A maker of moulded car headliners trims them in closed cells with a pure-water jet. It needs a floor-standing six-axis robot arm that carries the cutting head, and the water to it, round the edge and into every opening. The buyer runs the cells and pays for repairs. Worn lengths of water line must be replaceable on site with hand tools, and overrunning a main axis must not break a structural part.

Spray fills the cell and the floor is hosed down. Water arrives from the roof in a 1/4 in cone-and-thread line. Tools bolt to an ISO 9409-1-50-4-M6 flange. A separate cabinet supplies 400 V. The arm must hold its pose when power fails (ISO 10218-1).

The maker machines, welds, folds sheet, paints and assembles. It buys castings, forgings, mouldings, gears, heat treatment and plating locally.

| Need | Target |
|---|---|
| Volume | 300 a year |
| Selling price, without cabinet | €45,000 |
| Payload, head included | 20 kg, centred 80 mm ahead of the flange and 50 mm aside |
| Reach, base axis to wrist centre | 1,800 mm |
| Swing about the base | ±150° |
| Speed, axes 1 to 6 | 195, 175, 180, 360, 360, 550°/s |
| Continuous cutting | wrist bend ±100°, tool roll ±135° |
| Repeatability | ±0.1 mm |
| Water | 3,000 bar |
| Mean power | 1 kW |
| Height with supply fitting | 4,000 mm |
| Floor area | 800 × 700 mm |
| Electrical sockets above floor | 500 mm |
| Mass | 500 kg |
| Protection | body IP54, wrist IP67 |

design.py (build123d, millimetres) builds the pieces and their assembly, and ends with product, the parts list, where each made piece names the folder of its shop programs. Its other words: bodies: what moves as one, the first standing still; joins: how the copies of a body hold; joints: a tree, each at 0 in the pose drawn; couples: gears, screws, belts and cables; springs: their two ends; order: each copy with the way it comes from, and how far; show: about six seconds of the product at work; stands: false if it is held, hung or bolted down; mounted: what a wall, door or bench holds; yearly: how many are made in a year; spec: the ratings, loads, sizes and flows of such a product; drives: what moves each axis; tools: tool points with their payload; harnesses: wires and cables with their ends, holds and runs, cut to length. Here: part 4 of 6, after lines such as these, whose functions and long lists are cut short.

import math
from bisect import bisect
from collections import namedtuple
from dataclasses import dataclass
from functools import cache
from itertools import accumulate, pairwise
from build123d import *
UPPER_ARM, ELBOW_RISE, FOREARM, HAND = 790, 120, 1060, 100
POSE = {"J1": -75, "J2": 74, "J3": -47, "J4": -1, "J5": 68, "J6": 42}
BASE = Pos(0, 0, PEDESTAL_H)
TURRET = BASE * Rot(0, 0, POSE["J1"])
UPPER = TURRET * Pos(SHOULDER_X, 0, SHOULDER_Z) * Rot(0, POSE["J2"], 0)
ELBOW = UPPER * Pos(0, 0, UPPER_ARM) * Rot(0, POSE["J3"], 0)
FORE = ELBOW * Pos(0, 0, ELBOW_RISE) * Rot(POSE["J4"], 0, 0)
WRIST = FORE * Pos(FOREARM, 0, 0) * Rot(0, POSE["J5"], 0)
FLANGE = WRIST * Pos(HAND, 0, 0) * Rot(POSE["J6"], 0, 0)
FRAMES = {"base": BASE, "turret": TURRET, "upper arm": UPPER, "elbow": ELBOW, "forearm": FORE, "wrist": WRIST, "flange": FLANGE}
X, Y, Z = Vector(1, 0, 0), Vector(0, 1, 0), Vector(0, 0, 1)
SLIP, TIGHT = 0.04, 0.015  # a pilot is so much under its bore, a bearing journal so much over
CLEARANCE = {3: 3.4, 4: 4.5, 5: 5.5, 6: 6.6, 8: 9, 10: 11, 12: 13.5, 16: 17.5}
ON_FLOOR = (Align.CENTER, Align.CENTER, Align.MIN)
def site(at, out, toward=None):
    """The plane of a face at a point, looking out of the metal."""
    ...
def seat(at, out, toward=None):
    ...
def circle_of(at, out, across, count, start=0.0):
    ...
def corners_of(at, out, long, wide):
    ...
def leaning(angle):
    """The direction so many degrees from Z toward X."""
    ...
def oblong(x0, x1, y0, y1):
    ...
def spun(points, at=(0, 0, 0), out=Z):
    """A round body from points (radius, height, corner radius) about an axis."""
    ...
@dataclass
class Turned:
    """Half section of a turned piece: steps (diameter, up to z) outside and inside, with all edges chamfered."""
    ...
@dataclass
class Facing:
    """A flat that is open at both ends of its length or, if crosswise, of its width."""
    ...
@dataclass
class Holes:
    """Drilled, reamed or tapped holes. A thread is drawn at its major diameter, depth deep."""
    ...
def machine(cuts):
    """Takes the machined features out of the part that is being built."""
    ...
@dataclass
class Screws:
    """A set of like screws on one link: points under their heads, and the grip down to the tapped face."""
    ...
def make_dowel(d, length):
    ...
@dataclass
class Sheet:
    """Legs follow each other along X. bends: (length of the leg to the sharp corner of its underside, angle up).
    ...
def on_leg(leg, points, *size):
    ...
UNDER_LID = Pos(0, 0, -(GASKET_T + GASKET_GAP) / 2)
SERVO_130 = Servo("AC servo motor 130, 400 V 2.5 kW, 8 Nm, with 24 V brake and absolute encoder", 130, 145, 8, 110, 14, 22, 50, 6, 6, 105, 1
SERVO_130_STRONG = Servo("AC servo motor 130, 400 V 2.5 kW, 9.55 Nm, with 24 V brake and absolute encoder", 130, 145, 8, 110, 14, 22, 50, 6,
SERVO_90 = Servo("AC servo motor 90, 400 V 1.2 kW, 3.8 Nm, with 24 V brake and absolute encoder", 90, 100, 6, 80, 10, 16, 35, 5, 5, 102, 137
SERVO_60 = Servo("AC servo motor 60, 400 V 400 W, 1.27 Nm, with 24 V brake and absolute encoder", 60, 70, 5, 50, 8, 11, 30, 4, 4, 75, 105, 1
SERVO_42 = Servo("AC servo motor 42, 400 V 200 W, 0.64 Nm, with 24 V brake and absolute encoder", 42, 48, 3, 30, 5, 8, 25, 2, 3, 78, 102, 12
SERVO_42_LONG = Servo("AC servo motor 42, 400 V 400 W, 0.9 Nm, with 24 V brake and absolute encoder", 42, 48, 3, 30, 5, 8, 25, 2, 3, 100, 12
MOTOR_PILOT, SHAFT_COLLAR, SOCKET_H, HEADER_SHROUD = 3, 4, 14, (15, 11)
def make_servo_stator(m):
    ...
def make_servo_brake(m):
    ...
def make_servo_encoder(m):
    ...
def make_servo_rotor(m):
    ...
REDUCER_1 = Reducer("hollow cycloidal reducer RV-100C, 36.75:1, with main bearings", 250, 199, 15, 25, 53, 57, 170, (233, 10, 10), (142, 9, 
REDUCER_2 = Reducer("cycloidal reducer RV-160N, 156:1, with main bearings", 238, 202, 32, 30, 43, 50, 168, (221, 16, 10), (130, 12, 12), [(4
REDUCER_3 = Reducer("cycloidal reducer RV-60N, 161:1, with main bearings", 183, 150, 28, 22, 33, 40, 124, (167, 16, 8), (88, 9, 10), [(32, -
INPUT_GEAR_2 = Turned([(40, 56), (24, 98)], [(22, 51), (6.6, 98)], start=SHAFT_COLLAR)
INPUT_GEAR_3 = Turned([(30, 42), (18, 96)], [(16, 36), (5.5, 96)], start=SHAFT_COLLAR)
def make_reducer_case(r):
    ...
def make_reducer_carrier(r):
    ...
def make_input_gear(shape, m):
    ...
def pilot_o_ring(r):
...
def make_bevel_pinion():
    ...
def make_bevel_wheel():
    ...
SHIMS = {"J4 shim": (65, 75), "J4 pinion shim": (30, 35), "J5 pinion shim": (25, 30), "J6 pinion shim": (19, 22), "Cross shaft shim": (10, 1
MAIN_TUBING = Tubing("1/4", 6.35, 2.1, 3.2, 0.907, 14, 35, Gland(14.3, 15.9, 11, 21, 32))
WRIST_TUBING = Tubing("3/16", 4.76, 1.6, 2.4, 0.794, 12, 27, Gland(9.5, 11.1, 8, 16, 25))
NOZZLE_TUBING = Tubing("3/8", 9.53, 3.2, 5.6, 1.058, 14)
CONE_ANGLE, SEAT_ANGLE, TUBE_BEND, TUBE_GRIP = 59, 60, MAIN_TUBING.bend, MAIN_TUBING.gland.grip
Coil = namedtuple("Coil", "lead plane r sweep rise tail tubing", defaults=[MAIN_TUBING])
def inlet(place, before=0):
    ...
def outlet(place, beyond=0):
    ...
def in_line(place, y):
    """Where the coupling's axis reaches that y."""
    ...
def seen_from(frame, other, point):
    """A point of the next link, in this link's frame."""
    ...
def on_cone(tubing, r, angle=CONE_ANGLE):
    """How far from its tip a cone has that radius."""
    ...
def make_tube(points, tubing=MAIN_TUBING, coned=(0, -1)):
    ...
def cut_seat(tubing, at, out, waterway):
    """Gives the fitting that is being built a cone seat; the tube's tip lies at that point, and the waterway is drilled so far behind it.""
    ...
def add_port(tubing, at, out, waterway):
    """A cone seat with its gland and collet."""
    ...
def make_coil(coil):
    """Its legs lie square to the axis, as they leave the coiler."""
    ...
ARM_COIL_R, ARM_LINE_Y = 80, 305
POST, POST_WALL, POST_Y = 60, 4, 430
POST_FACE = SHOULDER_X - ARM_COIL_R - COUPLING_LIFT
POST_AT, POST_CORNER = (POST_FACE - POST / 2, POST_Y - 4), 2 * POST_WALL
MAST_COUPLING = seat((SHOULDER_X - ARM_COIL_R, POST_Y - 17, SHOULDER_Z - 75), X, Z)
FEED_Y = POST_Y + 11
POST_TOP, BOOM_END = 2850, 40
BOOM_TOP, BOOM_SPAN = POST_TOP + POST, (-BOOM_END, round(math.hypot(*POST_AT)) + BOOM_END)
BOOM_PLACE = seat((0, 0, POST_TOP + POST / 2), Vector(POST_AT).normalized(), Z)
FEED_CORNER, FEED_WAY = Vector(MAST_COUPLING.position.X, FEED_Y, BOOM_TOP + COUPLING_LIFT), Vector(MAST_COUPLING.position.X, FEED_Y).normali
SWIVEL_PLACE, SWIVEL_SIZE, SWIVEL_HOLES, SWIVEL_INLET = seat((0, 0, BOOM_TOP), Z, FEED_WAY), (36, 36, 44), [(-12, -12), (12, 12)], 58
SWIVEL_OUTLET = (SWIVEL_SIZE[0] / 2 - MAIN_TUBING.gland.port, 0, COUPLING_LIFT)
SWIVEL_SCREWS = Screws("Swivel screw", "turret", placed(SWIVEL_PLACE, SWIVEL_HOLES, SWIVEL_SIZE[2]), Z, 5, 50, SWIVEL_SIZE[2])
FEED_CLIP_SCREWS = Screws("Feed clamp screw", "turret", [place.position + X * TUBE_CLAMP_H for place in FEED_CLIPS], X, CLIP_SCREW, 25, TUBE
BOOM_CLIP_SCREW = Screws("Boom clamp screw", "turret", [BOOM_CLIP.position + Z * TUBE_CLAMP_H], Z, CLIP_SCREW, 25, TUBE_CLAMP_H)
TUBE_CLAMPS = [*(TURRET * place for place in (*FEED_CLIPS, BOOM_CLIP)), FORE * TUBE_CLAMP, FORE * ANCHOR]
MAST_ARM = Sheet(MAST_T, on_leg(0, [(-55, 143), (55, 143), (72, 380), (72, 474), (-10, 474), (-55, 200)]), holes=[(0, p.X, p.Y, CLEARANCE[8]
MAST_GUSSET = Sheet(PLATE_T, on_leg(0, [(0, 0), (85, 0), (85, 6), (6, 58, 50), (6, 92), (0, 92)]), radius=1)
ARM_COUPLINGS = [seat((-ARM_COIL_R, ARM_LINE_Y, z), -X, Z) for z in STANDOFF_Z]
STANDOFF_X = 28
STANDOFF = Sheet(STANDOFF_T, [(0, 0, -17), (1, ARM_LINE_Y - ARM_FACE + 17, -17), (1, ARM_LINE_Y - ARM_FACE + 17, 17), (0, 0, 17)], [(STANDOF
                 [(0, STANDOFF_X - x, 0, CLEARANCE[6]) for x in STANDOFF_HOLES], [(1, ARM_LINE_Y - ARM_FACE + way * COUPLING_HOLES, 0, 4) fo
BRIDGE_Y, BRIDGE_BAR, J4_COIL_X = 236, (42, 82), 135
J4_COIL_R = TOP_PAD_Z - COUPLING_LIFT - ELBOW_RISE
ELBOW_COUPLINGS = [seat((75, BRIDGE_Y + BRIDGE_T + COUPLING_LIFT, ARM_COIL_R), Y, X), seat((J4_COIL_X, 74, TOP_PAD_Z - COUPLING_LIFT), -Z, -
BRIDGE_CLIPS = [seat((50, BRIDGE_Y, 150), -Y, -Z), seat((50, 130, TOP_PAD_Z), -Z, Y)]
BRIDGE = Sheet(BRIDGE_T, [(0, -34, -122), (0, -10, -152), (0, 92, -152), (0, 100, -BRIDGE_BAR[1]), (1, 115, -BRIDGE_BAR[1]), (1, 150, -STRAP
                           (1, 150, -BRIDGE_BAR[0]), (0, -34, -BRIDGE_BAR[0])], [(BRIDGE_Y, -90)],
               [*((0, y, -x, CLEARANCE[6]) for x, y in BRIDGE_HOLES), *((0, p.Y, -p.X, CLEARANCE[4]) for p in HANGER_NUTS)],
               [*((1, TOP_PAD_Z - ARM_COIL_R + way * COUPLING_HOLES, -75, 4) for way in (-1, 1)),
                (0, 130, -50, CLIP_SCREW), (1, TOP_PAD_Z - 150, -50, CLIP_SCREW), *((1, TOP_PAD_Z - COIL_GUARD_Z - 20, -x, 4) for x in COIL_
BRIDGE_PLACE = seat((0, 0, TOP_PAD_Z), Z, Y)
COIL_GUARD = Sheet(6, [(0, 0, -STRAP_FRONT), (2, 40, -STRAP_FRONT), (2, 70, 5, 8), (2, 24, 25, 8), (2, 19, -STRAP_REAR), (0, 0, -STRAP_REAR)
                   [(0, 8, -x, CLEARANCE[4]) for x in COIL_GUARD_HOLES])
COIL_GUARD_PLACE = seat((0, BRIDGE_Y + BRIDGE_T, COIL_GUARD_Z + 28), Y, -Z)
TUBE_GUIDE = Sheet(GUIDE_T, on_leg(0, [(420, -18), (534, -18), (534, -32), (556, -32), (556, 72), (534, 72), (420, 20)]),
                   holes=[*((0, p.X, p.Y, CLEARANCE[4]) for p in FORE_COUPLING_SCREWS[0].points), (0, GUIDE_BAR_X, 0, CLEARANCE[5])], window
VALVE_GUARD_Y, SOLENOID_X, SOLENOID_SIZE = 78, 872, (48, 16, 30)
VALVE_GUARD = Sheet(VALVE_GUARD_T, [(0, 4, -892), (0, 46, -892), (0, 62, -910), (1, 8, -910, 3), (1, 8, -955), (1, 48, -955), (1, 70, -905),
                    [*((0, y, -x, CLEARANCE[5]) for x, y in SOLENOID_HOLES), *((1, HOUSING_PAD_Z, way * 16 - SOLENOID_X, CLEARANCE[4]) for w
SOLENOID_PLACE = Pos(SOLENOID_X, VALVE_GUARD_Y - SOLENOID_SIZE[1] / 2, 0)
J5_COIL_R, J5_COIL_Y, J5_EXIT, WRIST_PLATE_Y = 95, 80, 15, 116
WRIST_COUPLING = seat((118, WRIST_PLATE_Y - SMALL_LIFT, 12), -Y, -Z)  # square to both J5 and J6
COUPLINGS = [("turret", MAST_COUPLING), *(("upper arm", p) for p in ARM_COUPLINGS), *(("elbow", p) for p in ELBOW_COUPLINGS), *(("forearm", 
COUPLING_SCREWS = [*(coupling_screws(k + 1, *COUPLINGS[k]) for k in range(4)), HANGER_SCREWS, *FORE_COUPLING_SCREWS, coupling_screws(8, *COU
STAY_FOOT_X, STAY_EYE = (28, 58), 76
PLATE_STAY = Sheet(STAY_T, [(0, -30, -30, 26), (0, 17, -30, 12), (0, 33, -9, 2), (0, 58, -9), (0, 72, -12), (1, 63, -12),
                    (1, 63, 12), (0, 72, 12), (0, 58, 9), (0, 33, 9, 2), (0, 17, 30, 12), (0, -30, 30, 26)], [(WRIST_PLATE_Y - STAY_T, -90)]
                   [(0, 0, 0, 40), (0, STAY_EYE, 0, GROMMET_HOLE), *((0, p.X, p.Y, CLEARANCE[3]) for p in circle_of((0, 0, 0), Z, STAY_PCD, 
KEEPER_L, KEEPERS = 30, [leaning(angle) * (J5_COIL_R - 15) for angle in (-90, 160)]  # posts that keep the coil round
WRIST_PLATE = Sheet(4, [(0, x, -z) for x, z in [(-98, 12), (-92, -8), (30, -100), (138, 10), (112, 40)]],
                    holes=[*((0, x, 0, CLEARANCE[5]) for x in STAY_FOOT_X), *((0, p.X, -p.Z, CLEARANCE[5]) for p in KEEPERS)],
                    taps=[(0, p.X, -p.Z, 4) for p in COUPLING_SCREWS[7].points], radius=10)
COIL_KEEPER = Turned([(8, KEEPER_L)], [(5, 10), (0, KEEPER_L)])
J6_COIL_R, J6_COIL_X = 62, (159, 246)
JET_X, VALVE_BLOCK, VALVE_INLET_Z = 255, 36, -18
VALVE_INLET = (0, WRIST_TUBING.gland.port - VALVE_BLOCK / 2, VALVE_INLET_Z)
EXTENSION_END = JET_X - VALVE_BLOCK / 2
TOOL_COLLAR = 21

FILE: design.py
TOOL_EXTENSION = Turned([(TOOL_PILOT - SLIP, 0), (66, TOOL_COLLAR), (38, 150), (30, EXTENSION_END)], edge=0.8, start=-5)
TOOL_SCREWS = Screws("Tool screw", "flange", circle_of((TOOL_COLLAR, 0, 0), X, TOOL_PCD, 4, 45), X, 6, 30, TOOL_COLLAR)
VALVE_SCREWS = Screws("Valve screw", "flange", [(EXTENSION_END + VALVE_BLOCK, way * 9, 0) for way in (-1, 1)], X, 5, 45, VALVE_BLOCK)
# A bracket on a flat of the extension clamps the coil's tail. Its X is the flange's -X, and its Y the flange's -Y.
TAIL_X, TAIL_Y, TAIL_FLAT, TAIL_FOOT, TAIL_HOLES = J6_COIL_X[1] - HAND + SMALL_LIFT, -12, 12, 42, [(7, 0), (20, 0)]
TAIL_PLACE, TAIL_CLAMP, TAIL_CLAMP_H = seat((TAIL_X + TAIL_FOOT, 0, TAIL_FLAT), Z, -X), seat((TAIL_X, TAIL_Y, J6_COIL_R + TUBE_CLAMP_EYE), -X, -Y), 13
TAIL_RISE = TAIL_CLAMP.position.Z - TAIL_FLAT

TAIL_BRACKET = Sheet(4, [(0, 0, -9), (1, TAIL_RISE + 8, -9), (1, TAIL_RISE + 8, 23), (1, TAIL_RISE - 22, 23), (1, 20, 9), (0, 0, 9)], [(TAIL_FOOT, 90)],
                     on_leg(0, TAIL_HOLES, CLEARANCE[5]), [(1, TAIL_RISE, -TAIL_Y, CLIP_SCREW)])
TAIL_SCREWS = Screws("Tail bracket screw", "flange", placed(TAIL_PLACE, TAIL_HOLES, TAIL_BRACKET.t), Z, 5, 12, TAIL_BRACKET.t, True)
TAIL_CLAMP_SCREW = Screws("Tail clamp screw", "flange", [TAIL_CLAMP.position - X * TAIL_CLAMP_H], -X, CLIP_SCREW, 20, TAIL_CLAMP_H)
EXTENSION_CUTS = [Holes("Screw holes", circle_of((0, 0, 0), -Z, TOOL_PCD, 4, 45), -Z, CLEARANCE[6], TOOL_COLLAR + 1), Holes("Dowel hole", [(TOOL_PCD / 2, 0, 0)], -Z, TOOL_DOWEL + SLIP, 7, reamed=True),
                  Holes("Valve threads", [(way * 9, 0, EXTENSION_END) for way in (-1, 1)], Z, 5, 11, tapped=True),
                  Facing("Bracket flat", (0, TAIL_FLAT, TAIL_X + TAIL_FOOT / 2 + 1), Y, 30, TAIL_FOOT), Holes("Bracket threads", [(0, TAIL_FLAT, p.X) for p in TAIL_SCREWS.points], Y, 5, 10, tapped=True)]
# The orifice's mount has a cone that seals in the nozzle tube's seat. It holds the nut 2 short of its thread's end, and a weep hole vents the nut.
NOZZLE_Z, ORIFICE_H, ORIFICE_SUNK = (-32, -112), 6.5, 2
ORIFICE_CONE = NOZZLE_TUBING._replace(d=8, tip=4)
NUT_FLOOR, NUT_FLATS, NUT_FLATS_H = 4, 13, 8
NOZZLE_NUT = Turned([(15, 18)], [(3, NUT_FLOOR), (8.5, NUT_FLOOR + 2.5), (NOZZLE_TUBING.d, 18)], 0.5)
NUT_WEEP = Holes("Weep hole", [(NUT_FLATS / 2, 0, NUT_FLOOR + 1.3)], X, 1.5, 2.5)
NUT_Z = NOZZLE_Z[1] + ORIFICE_SUNK - ORIFICE_H - NUT_FLOOR
ACTUATOR_D, ACTUATOR_Z = 72, (38, 58)
AIR_PORT = (JET_X - 12, 0, ACTUATOR_Z[1] + 13)


@cache
def make_coupling(incoming, outgoing, size=COUPLING_SIZE):
    with BuildPart() as coupling:
        Box(*size)
        chamfer(coupling.edges(), 0.8)
        for tubing, out in ((incoming, -X), (outgoing, X)):
            add_port(tubing, out * COUPLING_SEAT, out, COUPLING_SEAT)
        with GridLocations(0, 2 * COUPLING_HOLES, 1, 2):
            Hole(CLEARANCE[4] / 2)
    return coupling.part


@cache
def make_tube_clamp(cover=False, tubing=MAIN_TUBING, lift=COUPLING_LIFT, high=TUBE_CLAMP_H):
    """The tube is laid in the block's open groove. The cover rests on the block's heel and on the tube, and the screw between them draws it down."""
    crown = lift + tubing.d / 2
    with BuildPart() as clamp:
        with BuildSketch(Plane.YZ):
            Polygon(*oblong(-7, TUBE_CLAMP_EYE + 7, *((crown, high) if cover else (0, crown))), align=None)
            if not cover:
                Polygon(*oblong(-3.5, TUBE_CLAMP_EYE + 7, crown - 0.3, crown), align=None, mode=Mode.SUBTRACT)
                with Locations((TUBE_CLAMP_EYE, crown)):
                    SlotCenterToCenter(tubing.d, tubing.d, rotation=90, mode=Mode.SUBTRACT)
        extrude(amount=10, both=True)
        Hole(CLEARANCE[CLIP_SCREW] / 2)
    return clamp.part


def make_tail_clamp(cover=False):
    return make_tube_clamp(cover, WRIST_TUBING, SMALL_LIFT, TAIL_CLAMP_H)


POST_CUTS = [COUPLING_SCREWS[0].tapped(), FEED_CLIP_SCREWS.tapped()]
BOOM_CUTS = [Holes(cut.name, [(BOOM_PLACE.inverse() * Pos(p)).position for p in cut.points], X, cut.d, cut.depth, tapped=True) for cut in (SWIVEL_SCREWS.tapped(), BOOM_CLIP_SCREW.tapped())]


def make_square_tube(at, start, stop, cuts):
    with BuildPart() as tube:
        with BuildSketch(Plane.XY.offset(start)), Locations(at):
            RectangleRounded(POST, POST, POST_CORNER)
            RectangleRounded(POST - 2 * POST_WALL, POST - 2 * POST_WALL, POST_WALL, mode=Mode.SUBTRACT)
        extrude(amount=stop - start)
        machine(cuts)
    return tube.part


def swivel_journal(play=0):
    return [(8 + play, 22 - play), (22 + play, 32 + play), (14 + play, SWIVEL_SIZE[2] + 2)]


def make_swivel_body():
    with BuildPart() as body:
        Box(*SWIVEL_SIZE, align=ON_FLOOR)
        chamfer(body.edges().filter_by(Axis.Z), 2)
        add_port(MAIN_TUBING, SWIVEL_OUTLET, X, SWIVEL_OUTLET[0])
        revolve(Turned([(3, 14), *swivel_journal(2 * SLIP)], edge=0, start=COUPLING_LIFT - 2).section(), Axis.Z, mode=Mode.SUBTRACT)
        with Locations(*SWIVEL_HOLES):
            Hole(CLEARANCE[SWIVEL_SCREWS.d] / 2)
    return body.part


def make_swivel_stem():
    with BuildPart() as stem:
        revolve(Turned([*swivel_journal(), (22, SWIVEL_INLET + MAIN_TUBING.gland.port)], start=14).section(), Axis.Z)
        add_port(MAIN_TUBING, (0, 0, SWIVEL_INLET), Z, SWIVEL_INLET)
    return stem.part


def make_post_cap():
    inside = POST - 2 * POST_WALL
    with BuildPart() as cap:
        with BuildSketch():
            RectangleRounded(POST, POST, POST_CORNER)
        extrude(amount=4)
        with BuildSketch():
            RectangleRounded(inside - 4, inside - 4, POST_WALL)
            RectangleRounded(inside - 8, inside - 8, 2, mode=Mode.SUBTRACT)
        extrude(amount=-14)
        with BuildSketch(*(Plane.XY.offset(-z) for z in (4, 8, 12))):
            RectangleRounded(inside + 0.6, inside + 0.6, POST_WALL)
            RectangleRounded(inside - 6, inside - 6, 3, mode=Mode.SUBTRACT)
        extrude(amount=-1.2)
    return cap.part


def make_nozzle_nut():
    with BuildPart() as nut:
        revolve(NOZZLE_NUT.section(), Axis.Z)
        with GridLocations(NUT_FLATS + 4, 0, 2, 1):
            Box(4, 20, NUT_FLATS_H, align=ON_FLOOR, mode=Mode.SUBTRACT)
        machine([NUT_WEEP])
    return nut.part


def make_nozzle_tube():
    bottom, r = NOZZLE_Z[1] + ORIFICE_SUNK, ORIFICE_CONE.d / 2
    with BuildPart() as tube:
        add(make_tube([Z * z for z in NOZZLE_Z], NOZZLE_TUBING, [0]))
        add(spun([(x, on_cone(ORIFICE_CONE, y, SEAT_ANGLE)) for x, y in ((0, 0), (r, r), (0, r))], Z * bottom, -Z), mode=Mode.SUBTRACT)
    return tube.part


def make_orifice():
    r = ORIFICE_CONE.d / 2
    with BuildPart() as orifice:
        add(spun([(0.6, 0), (r, 0), (r, ORIFICE_H - on_cone(ORIFICE_CONE, r)), (ORIFICE_CONE.tip / 2, ORIFICE_H), (0.1, ORIFICE_H), (0.1, ORIFICE_H - 1), (0.6, ORIFICE_H - 1)]))
    return orifice.part


def make_solenoid():
    with BuildPart() as solenoid:
        Box(*SOLENOID_SIZE)
        fillet(solenoid.edges().filter_by(Axis.X), 2)
        with Locations(site((0, SOLENOID_SIZE[1] / 2, 0), Y)), GridLocations(32, 0, 2, 1):
            Hole(2, 8)
    return solenoid.part


def make_valve_body():
    with BuildPart() as valve:
        with Locations((0, 0, -30)):
            Box(VALVE_BLOCK, VALVE_BLOCK, 50, align=ON_FLOOR)
        chamfer(valve.edges(), 2)
        with BuildSketch(site((VALVE_BLOCK / 2, 0, VALVE_INLET_Z), X)):
            RegularPolygon(8, 6, major_radius=False)
        extrude(amount=14)
        with BuildSketch(site((0, 0, -30), -Z)):
            RegularPolygon(9.5, 6, major_radius=False)
        extrude(amount=16)
        cut_seat(NOZZLE_TUBING, (0, 0, NOZZLE_Z[0]), -Z, VALVE_INLET_Z + 3 - NOZZLE_Z[0])
        add_port(WRIST_TUBING, VALVE_INLET, -Y, -VALVE_INLET[1])
        with Locations(Plane.YZ), GridLocations(18, 0, 2, 1):
            Hole(CLEARANCE[5] / 2)
    return valve.part


def make_valve_actuator():
    r, (low, high) = ACTUATOR_D / 2, ACTUATOR_Z
    with BuildPart() as actuator:
        add(spun([(0, 20), (19, 20), (19, low), (r, low, 2), (r, high, 6), (0, high)]))
    return actuator.part


def make_air_elbow():
    with BuildPart() as elbow:
        with BuildSketch(Plane.XY.offset(ACTUATOR_Z[1])):
            RegularPolygon(7, 6, major_radius=False)
        extrude(amount=9)
        with Locations((-3, 0, AIR_PORT[2])):
            Cylinder(5.5, 18, rotation=(0, 90, 0))
    return elbow.part


def j4_coil():
    corner = TAIL_KNEE + (-J4_COIL_R / math.tan(math.radians(TAIL_SLANT)), J4_COIL_R, 0)
    tail = [corner, TAIL_KNEE, inlet(FORE_COUPLINGS[0])]
    return Coil([outlet(ELBOW_COUPLINGS[1])], site(on_j4(J4_COIL_X), X, Z), J4_COIL_R, 8 * 360 + 270 + POSE["J4"], corner.X - J4_COIL_X, [seen_from(ELBOW, FORE, p) for p in tail])


def j6_coil():
    corner = outlet(WRIST_COUPLING, WRIST_TUBING.gland.grip + WRIST_TUBING.bend + 2)
    knee = Vector(J6_COIL_X[0], J6_COIL_R, corner.Z)
    tail = [(J6_COIL_X[1] - HAND, -48, J6_COIL_R), (JET_X, -78, VALVE_INLET_Z), (JET_X, *VALVE_INLET[1:])]
    return Coil([outlet(WRIST_COUPLING), corner, knee], site((J6_COIL_X[0], 0, 0), X), J6_COIL_R, 10 * 360 + 90 + POSE["J6"],
                J6_COIL_X[1] - J6_COIL_X[0], [seen_from(WRIST, FLANGE, p) for p in tail], WRIST_TUBING)


# The feed tube swings out from the post, and turns up into the first coupling in one half circle.
FEED_LOW = inlet(MAST_COUPLING, TUBE_GRIP + TUBE_BEND + 3)
FEED_RETURN = FEED_LOW + X.rotate(Axis.Z, 30) * 2 * TUBE_BEND
FEED_TUBE = [(SWIVEL_PLACE * Pos(SWIVEL_OUTLET)).position, FEED_CORNER, Vector(FEED_LOW.X, FEED_Y, 650), FEED_RETURN + Z * 80, FEED_RETURN, FEED_LOW, inlet(MAST_COUPLING)]
J2_COIL = Coil([outlet(MAST_COUPLING)], site(on_j2(MAST_COUPLING.position.Y), Y, -X), ARM_COIL_R, 10 * 360 + POSE["J2"], ARM_LINE_Y - MAST_COUPLING.position.Y,
               [seen_from(TURRET, UPPER, inlet(ARM_COUPLINGS[0]))])
ARM_TUBE = [outlet(ARM_COUPLINGS[0]), inlet(ARM_COUPLINGS[1])]
J3_COIL = Coil([outlet(ARM_COUPLINGS[1])], site((0, ARM_LINE_Y, UPPER_ARM), Y, -X), ARM_COIL_R, 7 * 360 + 90 + POSE["J3"], ELBOW_COUPLINGS[0].position.Y - ARM_LINE_Y,
               [seen_from(UPPER, ELBOW, inlet(ELBOW_COUPLINGS[0]))])
ELBOW_TUBE = [outlet(ELBOW_COUPLINGS[0]), outlet(ELBOW_COUPLINGS[0], 74), inlet(ELBOW_COUPLINGS[1], 50), inlet(ELBOW_COUPLINGS[1])]
J4_COIL = j4_coil()
FOREARM_KNEE = TUBE_CLAMP.position + (-125, TUBE_CLAMP_EYE, COUPLING_LIFT)
FOREARM_TUBE = [outlet(FORE_COUPLINGS[0]), outlet(FORE_COUPLINGS[0], 50), Vector(565, -10, 72), FOREARM_KNEE, in_line(FORE_COUPLINGS[1], FOREARM_KNEE.Y), inlet(FORE_COUPLINGS[1])]
# The J5 coil's lead has one bend, and runs from there along a tangent onto the first turn.
J5_COIL_AT, J5_LEAD = Vector(FOREARM, J5_COIL_Y, 0), in_line(FORE_COUPLINGS[1], J5_COIL_Y)
J5_ENTRY = Z.get_angle(J5_LEAD - J5_COIL_AT) - math.degrees(math.acos(J5_COIL_R / abs(J5_LEAD - J5_COIL_AT)))
J5_TAIL = leaning(J5_EXIT) * J5_COIL_R + Y * WRIST_COUPLING.position.Y
J5_KNEE = J5_TAIL + leaning(J5_EXIT + 90) * (WRIST_COUPLING.position.X - J5_TAIL.X) / math.cos(math.radians(J5_EXIT))
J5_COIL = Coil([outlet(FORE_COUPLINGS[1]), J5_LEAD], site(J5_COIL_AT, Y, leaning(-J5_ENTRY)), J5_COIL_R,
               5 * 360 + J5_ENTRY + J5_EXIT + POSE["J5"], WRIST_COUPLING.position.Y - J5_COIL_Y, [seen_from(FORE, WRIST, p) for p in (J5_KNEE, inlet(WRIST_COUPLING))], WRIST_TUBING)
J6_COIL = j6_coil()


if __name__ == "__main__":
    cheek, flank, jamb = make_sheet(PEDESTAL_CHEEK), make_sheet(PEDESTAL_FLANK), make_sheet(PEDESTAL_JAMB)
    lintel, foot, standoff = make_sheet(PEDESTAL_LINTEL), make_sheet(PEDESTAL_FOOT), make_sheet(STANDOFF)
    grommet = make_grommet(GROMMET_HOLE, GROMMET_WALL, 1)
    panel, battery = BASE * PANEL_PLACE, BASE * PANEL_PLACE * Pos(*BATTERY_BOX, PANEL_T)
    j4_axis, j4_shaft = ELBOW * seat(on_j4(0), X), ELBOW * J4_SHAFT
    spindle, j6_axis, j6_spindle = FORE * ALONG_X, WRIST * ALONG_X, FLANGE * Pos(-HAND, 0, 0) * ALONG_X
    j5_axis, head = FORE * seat((FOREARM, 0, 0), Y), FLANGE * Pos(JET_X, 0, 0)
    wrist_axis = WRIST * seat((0, 0, 0), Y)
    j4_pinion_rings = (0, J4_PINION_BEARING.wide + J4_SPACER_L)
    stops = [BASE * Pos(J1_BUMPER), *(TURRET * seat(p, Y) for p in J2_BUMPERS), UPPER * seat(ARM_BUMPER, -Y)]
    assembly = Compound(children=[
        *[Pos(0, way * (LEG_IN + LEG_OUT) / 2, 0) * foot for way in (-1, 1)],  # Pedestal foot
        *[seat((x + shift, 0, 0), X, Z) * cheek for x in PORTAL_MIDS for shift in (-PORTAL / 2, WEB_HALF)],  # Pedestal cheek
        *[seat((x, way * LEG_OUT, FOOT_T), Y * -way, Z) * flank for x in PORTAL_MIDS for way in (-1, 1)],  # Pedestal flank
        *[seat((x, way * LEG_IN, 0), Y * way, Z) * jamb for x in PORTAL_MIDS for way in (-1, 1)],  # Pedestal jamb
        *[Pos(x, 0, LINTEL_Z) * lintel for x in PORTAL_MIDS],  # Pedestal lintel
        Pos(0, 0, LEG_TOP) * make_sheet(PEDESTAL_TOP),  # Pedestal top-1
        BASE * make_base(),  # Base-1
        BASE * J1_REDUCER * make_reducer_carrier(REDUCER_1),  # J1 reducer carrier-1
        BASE * Pos(0, 0, PIPE_Z) * make_turned(CABLE_PIPE, PIPE_CUTS),  # Cable pipe-1
        PIPE_SEAL.copy(),  # Pipe O-ring-1
        BASE * Pos(0, 0, PIPE_Z + CABLE_PIPE.end) * make_pipe_liner(),  # Pipe liner-1
        J1_CARRIER_SEAL.copy(),  # J1 carrier O-ring-1
        *[place * Pos(0, 0, -STOP_PIN.seat) * make_dowel(STOP_PIN.d + TIGHT, STOP_PIN.high + STOP_PIN.seat) for place in stops[:3]],  # Stop pin
        stops[3] * Pos(0, 0, -SHORT_PIN.seat) * make_dowel(SHORT_PIN.d + TIGHT, SHORT_PIN.high + SHORT_PIN.seat),  # Short stop pin-1
        *[place * make_bumper(STOP_PIN) for place in stops[:3]],  # Bumper
        stops[3] * make_bumper(SHORT_PIN),  # Short bumper-1
        *[BASE * Pos(p) * make_eyebolt() for p in EYEBOLTS],  # Eyebolt
        *[BASE * seat(p, Z, Y) * make_eyebolt() for p in SIDE_EYEBOLTS],  # Eyebolt
        panel * make_sheet(PANEL),  # Connector panel-1
        panel * UNDER_LID * make_sheet(PANEL_GASKET),  # Panel gasket-1
        *[panel * Pos(*p, PANEL_T) * make_power_socket() for p in POWER_SOCKETS],  # Power socket
        *[panel * Pos(*p, PANEL_T) * make_socket_insert() for p in POWER_SOCKETS],  # Socket insert
        panel * Pos(SIGNAL_SOCKET) * make_bulkhead(25, 19, 0, 24),  # Signal socket-1
        panel * Pos(*SIGNAL_SOCKET, -4) * make_nut(25, 30, 4),  # Signal socket nut-1
        panel * Pos(AIR_INLET) * make_bulkhead(12, 4, 2.5, 18),  # Air inlet-1
        panel * Pos(*AIR_INLET, -4) * make_nut(12, 16, 4),  # Air inlet nut-1
        *[BASE * place * make_earth_stud() for place in EARTH_PLACES],  # Earth stud
        *[BASE * place * seat((0, 0, -EARTH_COLLAR - EARTH_LUG), -Z) * make_nut(5, 8, 5) for place in EARTH_PLACES],  # Earth nut
        battery * make_battery_box(),  # Battery box-1
        *[battery * Pos(p) * make_turned(Turned([(CELL_D, CELL_L - 1.5), (7, CELL_L)])) for p in corners_of((0, 0, CELL_FLOOR), Z, CELL_PITCH, CELL_PITCH)],  # Backup cell
        battery * Pos(0, 0, CELL_FLOOR + CELL_L) * make_battery_cap(),  # Battery cap-1
        *[BASE * seat(p, -Z) * make_board_spacer() for p in SPACER_FEET],  # Board spacer
        BASE * BOARD_PLACE * make_junction_board(),  # Junction board-1
        BASE * BASE_CLIPS[0] * make_clip(ARM_BUNDLE),  # Large clip-1
        BASE * BASE_CLIPS[1] * make_clip(TURRET_BUNDLE),  # Medium clip-1
        TURRET * make_turret(),  # Turret-1
        TURRET * J1_REDUCER * make_reducer_case(REDUCER_1),  # J1 reducer case-1
        TURRET * J1_REDUCER * pilot_o_ring(REDUCER_1),  # J1 O-ring-1
        TURRET * make_centre_gear(),  # J1 centre gear-1
        TURRET * Pos(0, 0, J1_WHEEL_Z) * make_gear(J1_WHEEL, [J1_WHEEL_HOLES]),  # J1 wheel-1
        TURRET * Pos(0, 0, CHAMBER_TOP) * make_inner_ring(J1_BEARING),  # J1 bearing inner-1
        TURRET * Pos(0, 0, CHAMBER_TOP) * make_outer_ring(J1_BEARING),  # J1 bearing outer-1
        TURRET * seat((0, 0, CHAMBER_TOP + 21), -Z) * make_lip_seal(J1_SEAL),  # J1 seal-1
        TURRET * Pos(0, 0, COLLAR_TOP) * make_waist_gland(),  # Waist gland-1
        TURRET * J1_MOTOR * make_servo_stator(SERVO_130),  # J1 motor stator-1
        TURRET * J1_MOTOR * make_servo_brake(SERVO_130),  # J1 brake-1
        TURRET * J1_MOTOR * make_servo_encoder(SERVO_130),  # J1 encoder-1
        TURRET * J1_ROTOR * make_servo_rotor(SERVO_130),  # J1 motor rotor-1
        TURRET * J1_ROTOR * on_shaft(J1_PINION) * make_gear(J1_PINION),  # J1 pinion-1
        J1_MOTOR_SEAL.copy(),  # J1 motor O-ring-1
        TURRET * make_stop_dog(),  # Stop dog-1
        *[TURRET * Pos(p) * make_dowel(*DOG_DOWEL) for p in DOG_DOWELS],  # Dog dowel
        TURRET * seat(*TURRET_EYEBOLT.points, TURRET_EYEBOLT.out) * Rot(0, 0, 90) * make_eyebolt(),  # Eyebolt-5
        *[TURRET * Pos(p) * make_plug(PLUG_THREAD, 8) for p in TURRET_PLUGS],  # Grease plug
        TURRET * J2_REDUCER * make_reducer_case(REDUCER_2),  # J2 reducer case-1
        TURRET * J2_REDUCER * pilot_o_ring(REDUCER_2),  # J2 O-ring-1
        UPPER * seat((0, UPRIGHT_Y[1], 0), Y) * make_reducer_carrier(REDUCER_2),  # J2 reducer carrier-1
        TURRET * J2_MOTOR * make_input_gear(INPUT_GEAR_2, SERVO_130_STRONG),  # J2 input gear-1
        TURRET * J2_MOTOR * Pos(0, 0, SHAFT_COLLAR + 1) * make_lip_seal(J2_SEAL),  # J2 seal-1
        TURRET * J2_MOTOR * make_servo_stator(SERVO_130_STRONG),  # J2 motor stator-1
        TURRET * J2_MOTOR * make_servo_brake(SERVO_130_STRONG),  # J2 brake-1
        TURRET * J2_MOTOR * make_servo_encoder(SERVO_130_STRONG),  # J2 encoder-1
        TURRET * J2_MOTOR * make_servo_rotor(SERVO_130_STRONG),  # J2 motor rotor-1
        J2_MOTOR_SEAL.copy(),  # J2 motor O-ring-1
        TURRET * make_j2_motor_cover(),  # J2 motor cover-1
        TURRET * TURRET_CLIP * make_clip(TURRET_BUNDLE),  # Medium clip-2
        TURRET * GUARD_PLACE * make_sheet(CABLE_GUARD),  # Cable guard-1
        TURRET * GUARD_CAP_PLACE * make_sheet(GUARD_CAP),  # Guard cap-1
        *[TURRET * place * make_clip(ARM_BUNDLE) for place in GUARD_CLIPS],  # Large clip
        UPPER * make_upper_arm(),  # Upper arm-1
        ARM_CARRIER_SEALS[0].copy(),  # J2 carrier O-ring-1
        ARM_CARRIER_SEALS[1].copy(),  # J3 carrier O-ring-1
        UPPER * seat((0, ARM_FACE, 0), Y) * make_flat_ring(HUB_COVER_2),  # Shoulder cover-1
        UPPER * seat((0, ARM_FACE, 0), Y) * make_grommet(HUB_COVER_2.bore, HUB_COVER_2.t),  # Shoulder grommet-1
        UPPER * seat((0, ARM_FACE, UPPER_ARM), Y) * make_flat_ring(HUB_COVER_3),  # Elbow cover-1
        UPPER * seat((0, ARM_FACE, UPPER_ARM), Y) * make_grommet(HUB_COVER_3.bore, HUB_COVER_3.t),  # Elbow grommet-1
        UPPER * ACCESS_PLACE * make_sheet(ACCESS_COVER),  # Access cover-1
        UPPER * ARM_CLIP * make_clip(ARM_BUNDLE),  # Large clip-4
        ELBOW * make_elbow_housing(),  # Elbow housing-1
        *[ELBOW * seat(at, out) * make_plug(PLUG_THREAD, 8) for at, out in ELBOW_PLUGS],  # Grease plug
        *[UPPER * seat(p, Y) * make_plug(PLUG_THREAD, 8) for p in ARM_PLUGS],  # Grease plug
        ELBOW * J3_REDUCER * make_reducer_case(REDUCER_3),  # J3 reducer case-1
        ELBOW * J3_REDUCER * pilot_o_ring(REDUCER_3),  # J3 O-ring-1
        UPPER * seat((0, J3_FACE, UPPER_ARM), Y) * make_reducer_carrier(REDUCER_3),  # J3 reducer carrier-1
        ELBOW * J3_MOTOR * make_input_gear(INPUT_GEAR_3, SERVO_90),  # J3 input gear-1

        ELBOW * seat((0, J3_FACE - 44, 0), Y) * make_lip_seal(J3_SEAL),  # J3 seal-1
        ELBOW * J3_MOTOR * make_servo_stator(SERVO_90),  # J3 motor stator-1
        ELBOW * J3_MOTOR * make_servo_brake(SERVO_90),  # J3 brake-1
        ELBOW * J3_MOTOR * make_servo_encoder(SERVO_90),  # J3 encoder-1
        ELBOW * J3_MOTOR * make_servo_rotor(SERVO_90),  # J3 motor rotor-1
        J3_MOTOR_SEAL.copy(),  # J3 motor O-ring-1
        ELBOW * make_j3_motor_cover(),  # J3 motor cover-1
        spindle * make_turned(J4_SPINDLE, J4_SPINDLE_CUTS),  # J4 spindle-1
        j4_axis * Pos(0, 0, J4_BEARING_X[1]) * make_outer_ring(J4_BEARING),  # J4 bearing outer-1
        spindle * Pos(0, 0, J4_BEARING_X[1]) * make_inner_ring(J4_BEARING),  # J4 bearing inner-1
        j4_axis * Pos(0, 0, J4_BEARING_X[0]) * make_outer_ring(J4_REAR_BEARING),  # J4 rear bearing outer-1
        spindle * Pos(0, 0, J4_BEARING_X[0]) * make_inner_ring(J4_REAR_BEARING),  # J4 rear bearing inner-1
        *[spindle * Pos(0, 0, x) * make_shim(*SHIMS["J4 shim"]) for x in (J4_WAIST_X - SHIM_T, J4_RING_X)],  # J4 shim
        ELBOW * seat(on_j4(BARREL_X[1]), -X) * make_lip_seal(J4_FRONT_SEAL),  # J4 front seal-1
        *[spindle * Rot(0, 0, angle) * key_seat(J4_NUT.bore, J4_KEY, J4_KEY_X) * make_key(*J4_KEY) for angle in (0, 180)],  # J4 key
        FORE * seat((J4_RING_X, 0, 0), -X) * make_j4_ring_gear(),  # J4 ring gear-1
        FORE * seat((J4_RING_X - J4_RING_WIDE, 0, 0), -X) * make_lock_nut(J4_NUT),  # J4 lock nut-1
        j4_shaft * Pos(0, 0, -J4_SHAFT_TAIL) * make_j4_hypoid_pinion(),  # J4 hypoid pinion-1
        j4_shaft * key_seat(15, J4_PINION_KEY, J4_PINION_KEY_AT - J4_SHAFT_TAIL) * make_key(*J4_PINION_KEY),  # J4 pinion key-1
        *[j4_shaft * Pos(0, 0, z) * make_outer_ring(J4_PINION_BEARING) for z in j4_pinion_rings],  # J4 pinion bearing outer
        *[j4_shaft * Pos(0, 0, z) * make_inner_ring(J4_PINION_BEARING) for z in j4_pinion_rings],  # J4 pinion bearing inner
        j4_shaft * Pos(0, 0, J4_PINION_BEARING.wide) * make_turned(J4_SPACER),  # J4 spacer-1
        *[j4_shaft * Pos(0, 0, z) * make_shim(*SHIMS["J4 pinion shim"]) for z in (J4_STACK, -SHIM_T)],  # J4 pinion shim
        ELBOW * seat(J4_SEAT, -Z) * make_flat_ring(J4_RETAINER),  # J4 retainer-1
        j4_shaft * Pos(0, 0, -J4_WHEEL.long) * make_gear(J4_WHEEL),  # J4 wheel-1
        j4_shaft * Pos(0, 0, -J4_WHEEL.long - J4_PINION_NUT.wide) * make_lock_nut(J4_PINION_NUT),  # J4 pinion nut-1
        ELBOW * Pos(0, 0, J4_MOTOR_AT[2]) * make_plate(J4_PLATE, J4_PLATE_CUTS),  # J4 motor plate-1
        *[ELBOW * Pos(*p, J4_MOTOR_AT[2]) * make_dowel(*PLATE_DOWEL) for p in J4_PLATE_DOWELS],  # Plate dowel
        J4_MOTOR_SEAL.copy(),  # J4 motor O-ring-1
        ELBOW * J4_MOTOR * make_servo_stator(SERVO_60),  # J4 motor stator-1
        ELBOW * J4_MOTOR * make_servo_brake(SERVO_60),  # J4 brake-1
        ELBOW * J4_MOTOR * make_servo_encoder(SERVO_60),  # J4 encoder-1
        ELBOW * J4_ROTOR * make_servo_rotor(SERVO_60),  # J4 motor rotor-1
        ELBOW * J4_ROTOR * on_shaft(J4_PINION) * make_gear(J4_PINION),  # J4 pinion-1
        ELBOW * REAR_PLACE * make_plate(REAR_COVER, REAR_COVER_CUTS),  # Rear cover-1
        REAR_SEAL.copy(),  # Rear cover O-ring-1
        ELBOW * seat(on_j4(BARREL_X[0] - J4_REAR_SEAL.wide), X) * make_lip_seal(J4_REAR_SEAL),  # J4 rear seal-1
        ELBOW * seat(on_j4(BARREL_X[0] - REAR_T), X) * make_grommet(GLAND_HOLE, GLAND_WALL, bore=SMALL_BUNDLE),  # Spindle gland-1
        ELBOW * REAR_BRACKET_PLACE * make_sheet(REAR_BRACKET),  # Rear bracket-1
        ELBOW * REAR_CLIP * make_clip(SMALL_BUNDLE),  # Small clip-1
        *[ELBOW * place * make_clip(ARM_BUNDLE) for place in (*BRIDGE_CLIPS, *SIDE_CLIPS)],  # Large clip
        FORE * make_forearm(),  # Forearm-1
        ROOT_SEAL.copy(),  # Forearm O-ring-1
        JOINT_SEAL.copy(),  # Wrist joint O-ring-1
        *[FORE * seat(p - X * (PLATE_DOWEL[1] / 2), X) * make_dowel(*PLATE_DOWEL) for p in (ROOT_DOWEL, JOINT_DOWEL)],  # Flange dowel
        FORE * TONGUE_PLACE * make_sheet(CABLE_TONGUE),  # Cable tongue-1
        FORE * TONGUE_CLIP * make_clip(SMALL_BUNDLE),  # Small clip-2
        FORE * make_wrist_housing(),  # Wrist housing-1
        FORE * HATCH_PLACE * make_sheet(HATCH),  # Wrist hatch-1
        FORE * HATCH_PLACE * Pos(0, 0, HATCH.t) * make_vent(),  # Vent-1
        FORE * HATCH_PLACE * UNDER_LID * make_sheet(HATCH_GASKET),  # Hatch gasket-1
        *[FORE * seat(p, -Z) * grommet for p in GROMMETS],  # Small grommet
        FORE * seat((PLATE_X[0], 0, 0), X) * make_plate(MOTOR_PLATE, MOTOR_PLATE_CUTS),  # Wrist motor plate-1
        *[FORE * seat(((sum(PLATE_X) - PLATE_DOWEL[1]) / 2, *p), X) * make_dowel(*PLATE_DOWEL) for p in WRIST_DOWELS],  # Plate dowel
        FORE * make_fork(),  # Fork-1
        FORE * J5_DRIVE.motor * make_servo_stator(SERVO_42_LONG),  # J5 motor stator-1
        FORE * J5_DRIVE.motor * make_servo_brake(SERVO_42_LONG),  # J5 brake-1
        FORE * J5_DRIVE.motor * make_servo_encoder(SERVO_42_LONG),  # J5 encoder-1
        FORE * J5_DRIVE.rotor * make_servo_rotor(SERVO_42_LONG),  # J5 motor rotor-1
        FORE * J5_DRIVE.rotor * on_shaft(J5_DRIVE.pinion) * make_gear(J5_DRIVE.pinion),  # J5 pinion-1
        FORE * J5_DRIVE.shaft * Pos(0, 0, -J5_DRIVE.wheel.long) * make_gear(J5_DRIVE.wheel),  # J5 wheel-1
        FORE * J5_DRIVE.shaft * Pos(0, 0, -WRIST_SHAFT_TAIL) * make_wrist_hypoid_pinion(J5_DRIVE),  # J5 hypoid pinion-1
        *[FORE * J5_DRIVE.shaft * Pos(0, 0, x) * make_outer_ring(J5_DRIVE.bearing) for x in J5_DRIVE.rings],  # J5 pinion bearing outer
        *[FORE * J5_DRIVE.shaft * Pos(0, 0, x) * make_inner_ring(J5_DRIVE.bearing) for x in J5_DRIVE.rings],  # J5 pinion bearing inner
        FORE * J5_DRIVE.shaft * Pos(0, 0, J5_DRIVE.bearing.wide) * make_turned(J5_DRIVE.spacer),  # J5 spacer-1
        *[FORE * J5_DRIVE.shaft * Pos(0, 0, x) * make_shim(*SHIMS["J5 pinion shim"]) for x in (PINION_SEAT, -SHIM_T)],  # J5 pinion shim
        FORE * seat(J5_DRIVE.at, -X) * make_flat_ring(J5_DRIVE.retainer),  # J5 retainer-1
        J5_DRIVE.motor_seal.copy(),  # J5 motor O-ring-1
        J5_DRIVE.cover_seal.copy(),  # J5 cheek O-ring-1
        FORE * J6_DRIVE.motor * make_servo_stator(SERVO_42),  # J6 motor stator-1
        FORE * J6_DRIVE.motor * make_servo_brake(SERVO_42),  # J6 brake-1
        FORE * J6_DRIVE.motor * make_servo_encoder(SERVO_42),  # J6 encoder-1
        FORE * J6_DRIVE.rotor * make_servo_rotor(SERVO_42),  # J6 motor rotor-1
        FORE * J6_DRIVE.rotor * on_shaft(J6_DRIVE.pinion) * make_gear(J6_DRIVE.pinion),  # J6 pinion-1
        FORE * J6_DRIVE.shaft * Pos(0, 0, -J6_DRIVE.wheel.long) * make_gear(J6_DRIVE.wheel),  # J6 wheel-1
        FORE * J6_DRIVE.shaft * Pos(0, 0, -WRIST_SHAFT_TAIL) * make_wrist_hypoid_pinion(J6_DRIVE),  # J6 hypoid pinion-1
        *[FORE * J6_DRIVE.shaft * Pos(0, 0, x) * make_outer_ring(J6_DRIVE.bearing) for x in J6_DRIVE.rings],  # J6 pinion bearing outer
        *[FORE * J6_DRIVE.shaft * Pos(0, 0, x) * make_inner_ring(J6_DRIVE.bearing) for x in J6_DRIVE.rings],  # J6 pinion bearing inner
        FORE * J6_DRIVE.shaft * Pos(0, 0, J6_DRIVE.bearing.wide) * make_turned(J6_DRIVE.spacer),  # J6 spacer-1
        *[FORE * J6_DRIVE.shaft * Pos(0, 0, x) * make_shim(*SHIMS["J6 pinion shim"]) for x in (PINION_SEAT, -SHIM_T)],  # J6 pinion shim
        FORE * seat(J6_DRIVE.at, -X) * make_flat_ring(J6_DRIVE.retainer),  # J6 retainer-1
        J6_DRIVE.motor_seal.copy(),  # J6 motor O-ring-1
        J6_DRIVE.cover_seal.copy(),  # J6 cheek O-ring-1
        *[FORE * d.shaft * key_seat(10, WRIST_KEY, WRIST_KEY_AT - WRIST_SHAFT_TAIL) * make_key(*WRIST_KEY) for d in DRIVES],  # Pinion key
        *[FORE * d.shaft * Pos(0, 0, -d.wheel.long - PINION_NUT.wide) * make_lock_nut(PINION_NUT) for d in DRIVES],  # Pinion nut
        *[FORE * seat(d.cheek, d.out) * make_turned(CHEEK_COVER, CHEEK_COVER_CUTS) for d in DRIVES],  # Cheek cover
        *[FORE * seat(d.cheek + d.out * CHEEK_COVER.end, d.out) * make_plug(6, 5) for d in DRIVES],  # Oil plug
        j5_axis * Pos(0, 0, J5_FLOOR) * make_outer_ring(J5_BEARING),  # J5 bearing outer-1
        j5_axis * Pos(0, 0, J5_FLOOR) * make_inner_ring(J5_BEARING),  # J5 bearing inner-1
        FORE * seat((FOREARM, -SLOT_HALF - 0.5, 0), -Y) * make_lip_seal(J5_SEAL),  # J5 seal-1
        FORE * seat((FOREARM, J5_FLOOR, 0), -Y) * make_j5_bearing_retainer(),  # J5 bearing retainer-1
        WRIST * seat((0, -BODY_HALF, 0), -Y) * make_turned(SEAL_SLEEVE),  # Seal sleeve-1
        WRIST * seat((0, HUB_Y[1], 0), -Y) * make_turned(J5_HUB, J5_HUB_CUTS),  # J5 hub-1
        WRIST * seat((0, J5_RING_Y, 0), Y) * make_hub_shim(),  # J5 hub shim-1
        WRIST * seat((0, J5_RING_Y, 0), Y) * make_j5_ring_gear(),  # J5 ring gear-1
        WRIST * make_wrist_body(),  # Wrist body-1
        *[WRIST * seat(p, Y) * make_dowel(*HUB_DOWEL) for p in on_hub(HUB_DOWELS, J5_RING_Y - J5_RING_WEB)],  # Hub dowel
        J6_HOUSING_SEAL.copy(),  # J6 housing O-ring-1
        wrist_axis * make_turned(TRUNNION, TRUNNION_CUTS),  # Trunnion-1
        j5_axis * Pos(0, 0, SUPPORT_SEAL_Y) * make_lip_seal(SUPPORT_SEAL),  # Support seal-1
        j5_axis * Pos(0, 0, SUPPORT_Y) * make_outer_ring(J5_SUPPORT),  # Support bearing outer-1
        j5_axis * Pos(0, 0, SUPPORT_Y) * make_inner_ring(J5_SUPPORT),  # Support bearing inner-1
        j5_axis * Pos(0, 0, CROSS_BEARING_Y[0]) * make_outer_ring(BEVEL_BEARING),  # Bevel bearing outer-1
        j5_axis * Pos(0, 0, CROSS_BEARING_Y[0]) * make_inner_ring(BEVEL_BEARING),  # Bevel bearing inner-1
        j5_axis * Pos(0, 0, CROSS_BEARING_Y[1]) * make_outer_ring(CROSS_BEARING),  # Cross shaft bearing outer-1
        j5_axis * Pos(0, 0, CROSS_BEARING_Y[1]) * make_inner_ring(CROSS_BEARING),  # Cross shaft bearing inner-1
        FORE * seat((FOREARM, BEVEL_END, 0), -Y) * make_bevel_pinion(),  # Bevel pinion-1
        j5_axis * Pos(0, 0, CROSS_BEARING_Y[0] - SHIM_T) * make_shim(*SHIMS["Bevel pinion shim"]),  # Bevel pinion shim-1
        *[j5_axis * Pos(0, 0, y - SHIM_T) * make_shim(*SHIMS["Cross shaft shim"]) for y in (CROSS_BEARING_Y[1], J6_RING_Y)],  # Cross shaft shim
        j5_axis * Pos(0, 0, J6_RING_Y) * make_j6_ring_gear(),  # J6 ring gear-1
        j5_axis * Pos(0, 0, J6_RING_Y + SPLINE_L) * make_lock_nut(CROSS_NUT),  # Cross shaft nut-1
        j6_axis * make_j6_housing(),  # J6 housing-1
        j6_axis * Pos(0, 0, J6_BEARING_X[1]) * make_outer_ring(J6_BEARING),  # J6 bearing outer-1
        j6_spindle * Pos(0, 0, J6_BEARING_X[1]) * make_inner_ring(J6_BEARING),  # J6 bearing inner-1
        j6_axis * Pos(0, 0, J6_BEARING_X[0]) * make_outer_ring(J6_REAR_BEARING),  # J6 rear bearing outer-1
        j6_spindle * Pos(0, 0, J6_BEARING_X[0]) * make_inner_ring(J6_REAR_BEARING),  # J6 rear bearing inner-1
        *[j6_spindle * Pos(0, 0, x) * make_shim(*SHIMS["J6 shim"]) for x in (J6_WAIST_X - SHIM_T, BEVEL_HUB_X)],  # J6 shim
        WRIST * seat((J6_NOSE, 0, 0), -X) * make_lip_seal(J6_SEAL),  # J6 seal-1
        j6_spindle * make_turned(TOOL_FLANGE, TOOL_FLANGE_CUTS),  # Tool flange-1
        j6_spindle * key_seat(20, J6_KEY, J6_KEY_X) * make_key(*J6_KEY, square_end=True),  # J6 key-1
        j6_spindle * make_bevel_wheel(),  # Bevel wheel-1
        TURRET * Pos(0, 0, J1_FACE - MAST_T) * make_sheet(MAST_ARM),  # Mast arm-1
        TURRET * make_square_tube(POST_AT, J1_FACE, POST_TOP, POST_CUTS),  # Mast post-1
        TURRET * BOOM_PLACE * make_square_tube((0, 0), *BOOM_SPAN, BOOM_CUTS),  # Mast boom-1
        *[TURRET * BOOM_PLACE * seat(Z * z, out) * make_post_cap() for z, out in zip(BOOM_SPAN, (-Z, Z))],  # Post cap
        TURRET * SWIVEL_PLACE * make_swivel_body(),  # Swivel body-1
        BASE * Pos(0, 0, BOOM_TOP) * make_swivel_stem(),  # Swivel stem-1
        TURRET * seat((POST_FACE - 10, POST_AT[1] - POST / 2, J1_FACE), -X, -Y) * make_sheet(MAST_GUSSET),  # Mast gusset-1
        *[place * make_tube_clamp() for place in TUBE_CLAMPS],  # Tube clamp
        *[place * make_tube_clamp(cover=True) for place in TUBE_CLAMPS],  # Tube clamp cover
        *[FRAMES[link] * place * make_coupling(MAIN_TUBING, MAIN_TUBING) for link, place in COUPLINGS[:6]],  # Coupling
        FORE * FORE_COUPLINGS[1] * make_coupling(MAIN_TUBING, WRIST_TUBING),  # Reducing coupling-1
        WRIST * WRIST_COUPLING * make_coupling(WRIST_TUBING, WRIST_TUBING, SMALL_COUPLING),  # Wrist coupling-1
        TURRET * make_tube(FEED_TUBE),  # Feed tube-1
        TURRET * make_coil(J2_COIL),  # J2 coil-1
        *[UPPER * seat((STANDOFF_X, ARM_FACE, z), Y, -X) * standoff for z in STANDOFF_Z],  # Tube standoff
        UPPER * make_tube(ARM_TUBE),  # Arm tube-1
        UPPER * make_coil(J3_COIL),  # J3 coil-1
        ELBOW * BRIDGE_PLACE * make_sheet(BRIDGE),  # Elbow bridge-1
        ELBOW * COIL_GUARD_PLACE * make_sheet(COIL_GUARD),  # Coil guard-1
        ELBOW * make_tube(ELBOW_TUBE),  # Elbow tube-1
        ELBOW * make_coil(J4_COIL),  # J4 coil-1
        FORE * Pos(0, 0, FOREARM_PAD_Z) * make_sheet(TUBE_GUIDE),  # Tube guide-1
        FORE * make_tube(FOREARM_TUBE),  # Forearm tube-1
        FORE * seat((0, 0, HOUSING_PAD_Z), Z, Y) * make_sheet(VALVE_GUARD),  # Valve guard-1
        FORE * SOLENOID_PLACE * make_solenoid(),  # Solenoid valve-1
        FORE * make_coil(J5_COIL),  # J5 coil-1
        WRIST * seat((J6_NOSE, 0, 0), X) * make_sheet(PLATE_STAY),  # Plate stay-1

        WRIST * seat((J6_NOSE + (STAY_T - GROMMET_WALL) / 2, STAY_EYE, 0), X) * grommet,  # Small grommet-3
        WRIST * seat((0, WRIST_PLATE_Y, 0), Y) * make_sheet(WRIST_PLATE),  # Wrist plate-1
        *[WRIST * seat(p + Y * WRIST_PLATE_Y, -Y) * make_turned(COIL_KEEPER) for p in KEEPERS],  # Coil keeper
        WRIST * make_coil(J6_COIL),  # J6 coil-1
        FLANGE * seat((-6, TOOL_PCD / 2, 0), X) * make_dowel(TOOL_DOWEL, 12),  # Tool dowel-1
        FLANGE * ALONG_X * make_turned(TOOL_EXTENSION, EXTENSION_CUTS),  # Tool extension-1
        FLANGE * TAIL_PLACE * make_sheet(TAIL_BRACKET),  # Tail bracket-1
        FLANGE * TAIL_CLAMP * make_tail_clamp(),  # Tail clamp-1
        FLANGE * TAIL_CLAMP * make_tail_clamp(cover=True),  # Tail clamp cover-1
        head * make_valve_body(),  # Valve body-1
        head * make_valve_actuator(),  # Valve actuator-1
        head * make_air_elbow(),  # Air elbow-1
        head * make_nozzle_tube(),  # Nozzle tube-1
        head * Pos(0, 0, NUT_Z + NUT_FLOOR) * make_orifice(),  # Orifice-1
        head * Pos(0, 0, NUT_Z) * make_nozzle_nut(),  # Nozzle nut-1
        *BASE_BOLTS.copies(),  # Base bolt
        *J1_CARRIER_SCREWS.copies(),  # J1 carrier screw
        *PIPE_SCREWS.copies(),  # Pipe screw
        *BOARD_SCREWS.copies(),  # Board screw
        *BASE_CLIP_SCREWS[0].copies(),  # Base clip screw A
        *BASE_CLIP_SCREWS[1].copies(),  # Base clip screw B
        *PANEL_SCREWS.copies(),  # Panel screw
        *SOCKET_SCREWS.copies(),  # Socket screw
        *J2_COVER_SCREWS.copies(),  # J2 cover screw
        *J1_CASE_SCREWS.copies(),  # J1 case screw
        *J1_WHEEL_SCREWS.copies(),  # J1 wheel screw
        *J1_MOTOR_SCREWS.copies(),  # J1 motor screw
        *J2_MOTOR_SCREWS.copies(),  # J2 motor screw
        *J2_CASE_SCREWS.copies(),  # J2 case screw
        *DOG_SCREWS.copies(),  # Dog screw
        *GUARD_SCREWS.copies(),  # Guard screw
        *GUARD_CAP_SCREWS.copies(),  # Guard cap screw
        *GUARD_CLIP_SCREWS[0].copies(),  # Guard clip screw A
        *GUARD_CLIP_SCREWS[1].copies(),  # Guard clip screw B
        *TURRET_CLIP_SCREW.copies(),  # Turret clip screw
        *MAST_SCREWS.copies(),  # Mast screw
        *J2_CARRIER_SCREWS.copies(),  # J2 carrier screw
        *J3_CARRIER_SCREWS.copies(),  # J3 carrier screw
        *HUB_2_SCREWS.copies(),  # Shoulder cover screw
        *HUB_3_SCREWS.copies(),  # Elbow cover screw
        *ACCESS_SCREWS.copies(),  # Access cover screw
        *ARM_CLIP_SCREW.copies(),  # Arm clip screw
        *STANDOFF_SCREWS.copies(),  # Standoff screw
        *J3_CASE_SCREWS.copies(),  # J3 case screw
        *J3_MOTOR_SCREWS.copies(),  # J3 motor screw
        *J3_COVER_SCREWS.copies(),  # J3 cover screw
        *J4_RETAINER_SCREWS.copies(),  # J4 retainer screw
        *J4_PLATE_SCREWS.copies(),  # J4 plate screw
        *J4_MOTOR_SCREWS.copies(),  # J4 motor screw
        *REAR_SCREWS.copies(),  # Rear cover screw
        *REAR_BRACKET_SCREWS.copies(),  # Rear bracket screw
        *REAR_CLIP_SCREW.copies(),  # Rear clip screw
        *SIDE_CLIP_SCREWS[0].copies(),  # Side clip screw A
        *SIDE_CLIP_SCREWS[1].copies(),  # Side clip screw B
        *BRIDGE_SCREWS.copies(),  # Bridge screw
        *J5_DRIVE.motor_screws.copies(),  # J5 motor screw
        *J5_DRIVE.retainer_screws.copies(),  # J5 retainer screw
        *J5_DRIVE.cover_screws.copies(),  # J5 cheek screw
        *J6_DRIVE.motor_screws.copies(),  # J6 motor screw
        *J6_DRIVE.retainer_screws.copies(),  # J6 retainer screw
        *J6_DRIVE.cover_screws.copies(),  # J6 cheek screw
        *ROOT_SCREWS.copies(),  # Forearm screw
        *JOINT_SCREWS.copies(),  # Wrist joint screw
        *FORK_SCREWS.copies(),  # Fork screw
        *J5_RETAINER_SCREWS.copies(),  # J5 bearing screw
        *TRUNNION_SCREWS.copies(),  # Trunnion screw
        *SOLENOID_GUARD_SCREWS.copies(),  # Valve guard screw
        *TONGUE_SCREWS.copies(),  # Tongue screw
        *TONGUE_CLIP_SCREW.copies(),  # Tongue clip screw
        *TUBE_CLAMP_SCREWS.copies(),  # Tube clamp screw
        *COUPLING_SCREWS[5].copies(),  # Coupling 6 screw
        *COUPLING_SCREWS[6].copies(),  # Coupling 7 screw
        *GUIDE_SCREW.copies(),  # Tube guide screw
        *J5_HUB_SCREWS.copies(),  # J5 hub screw
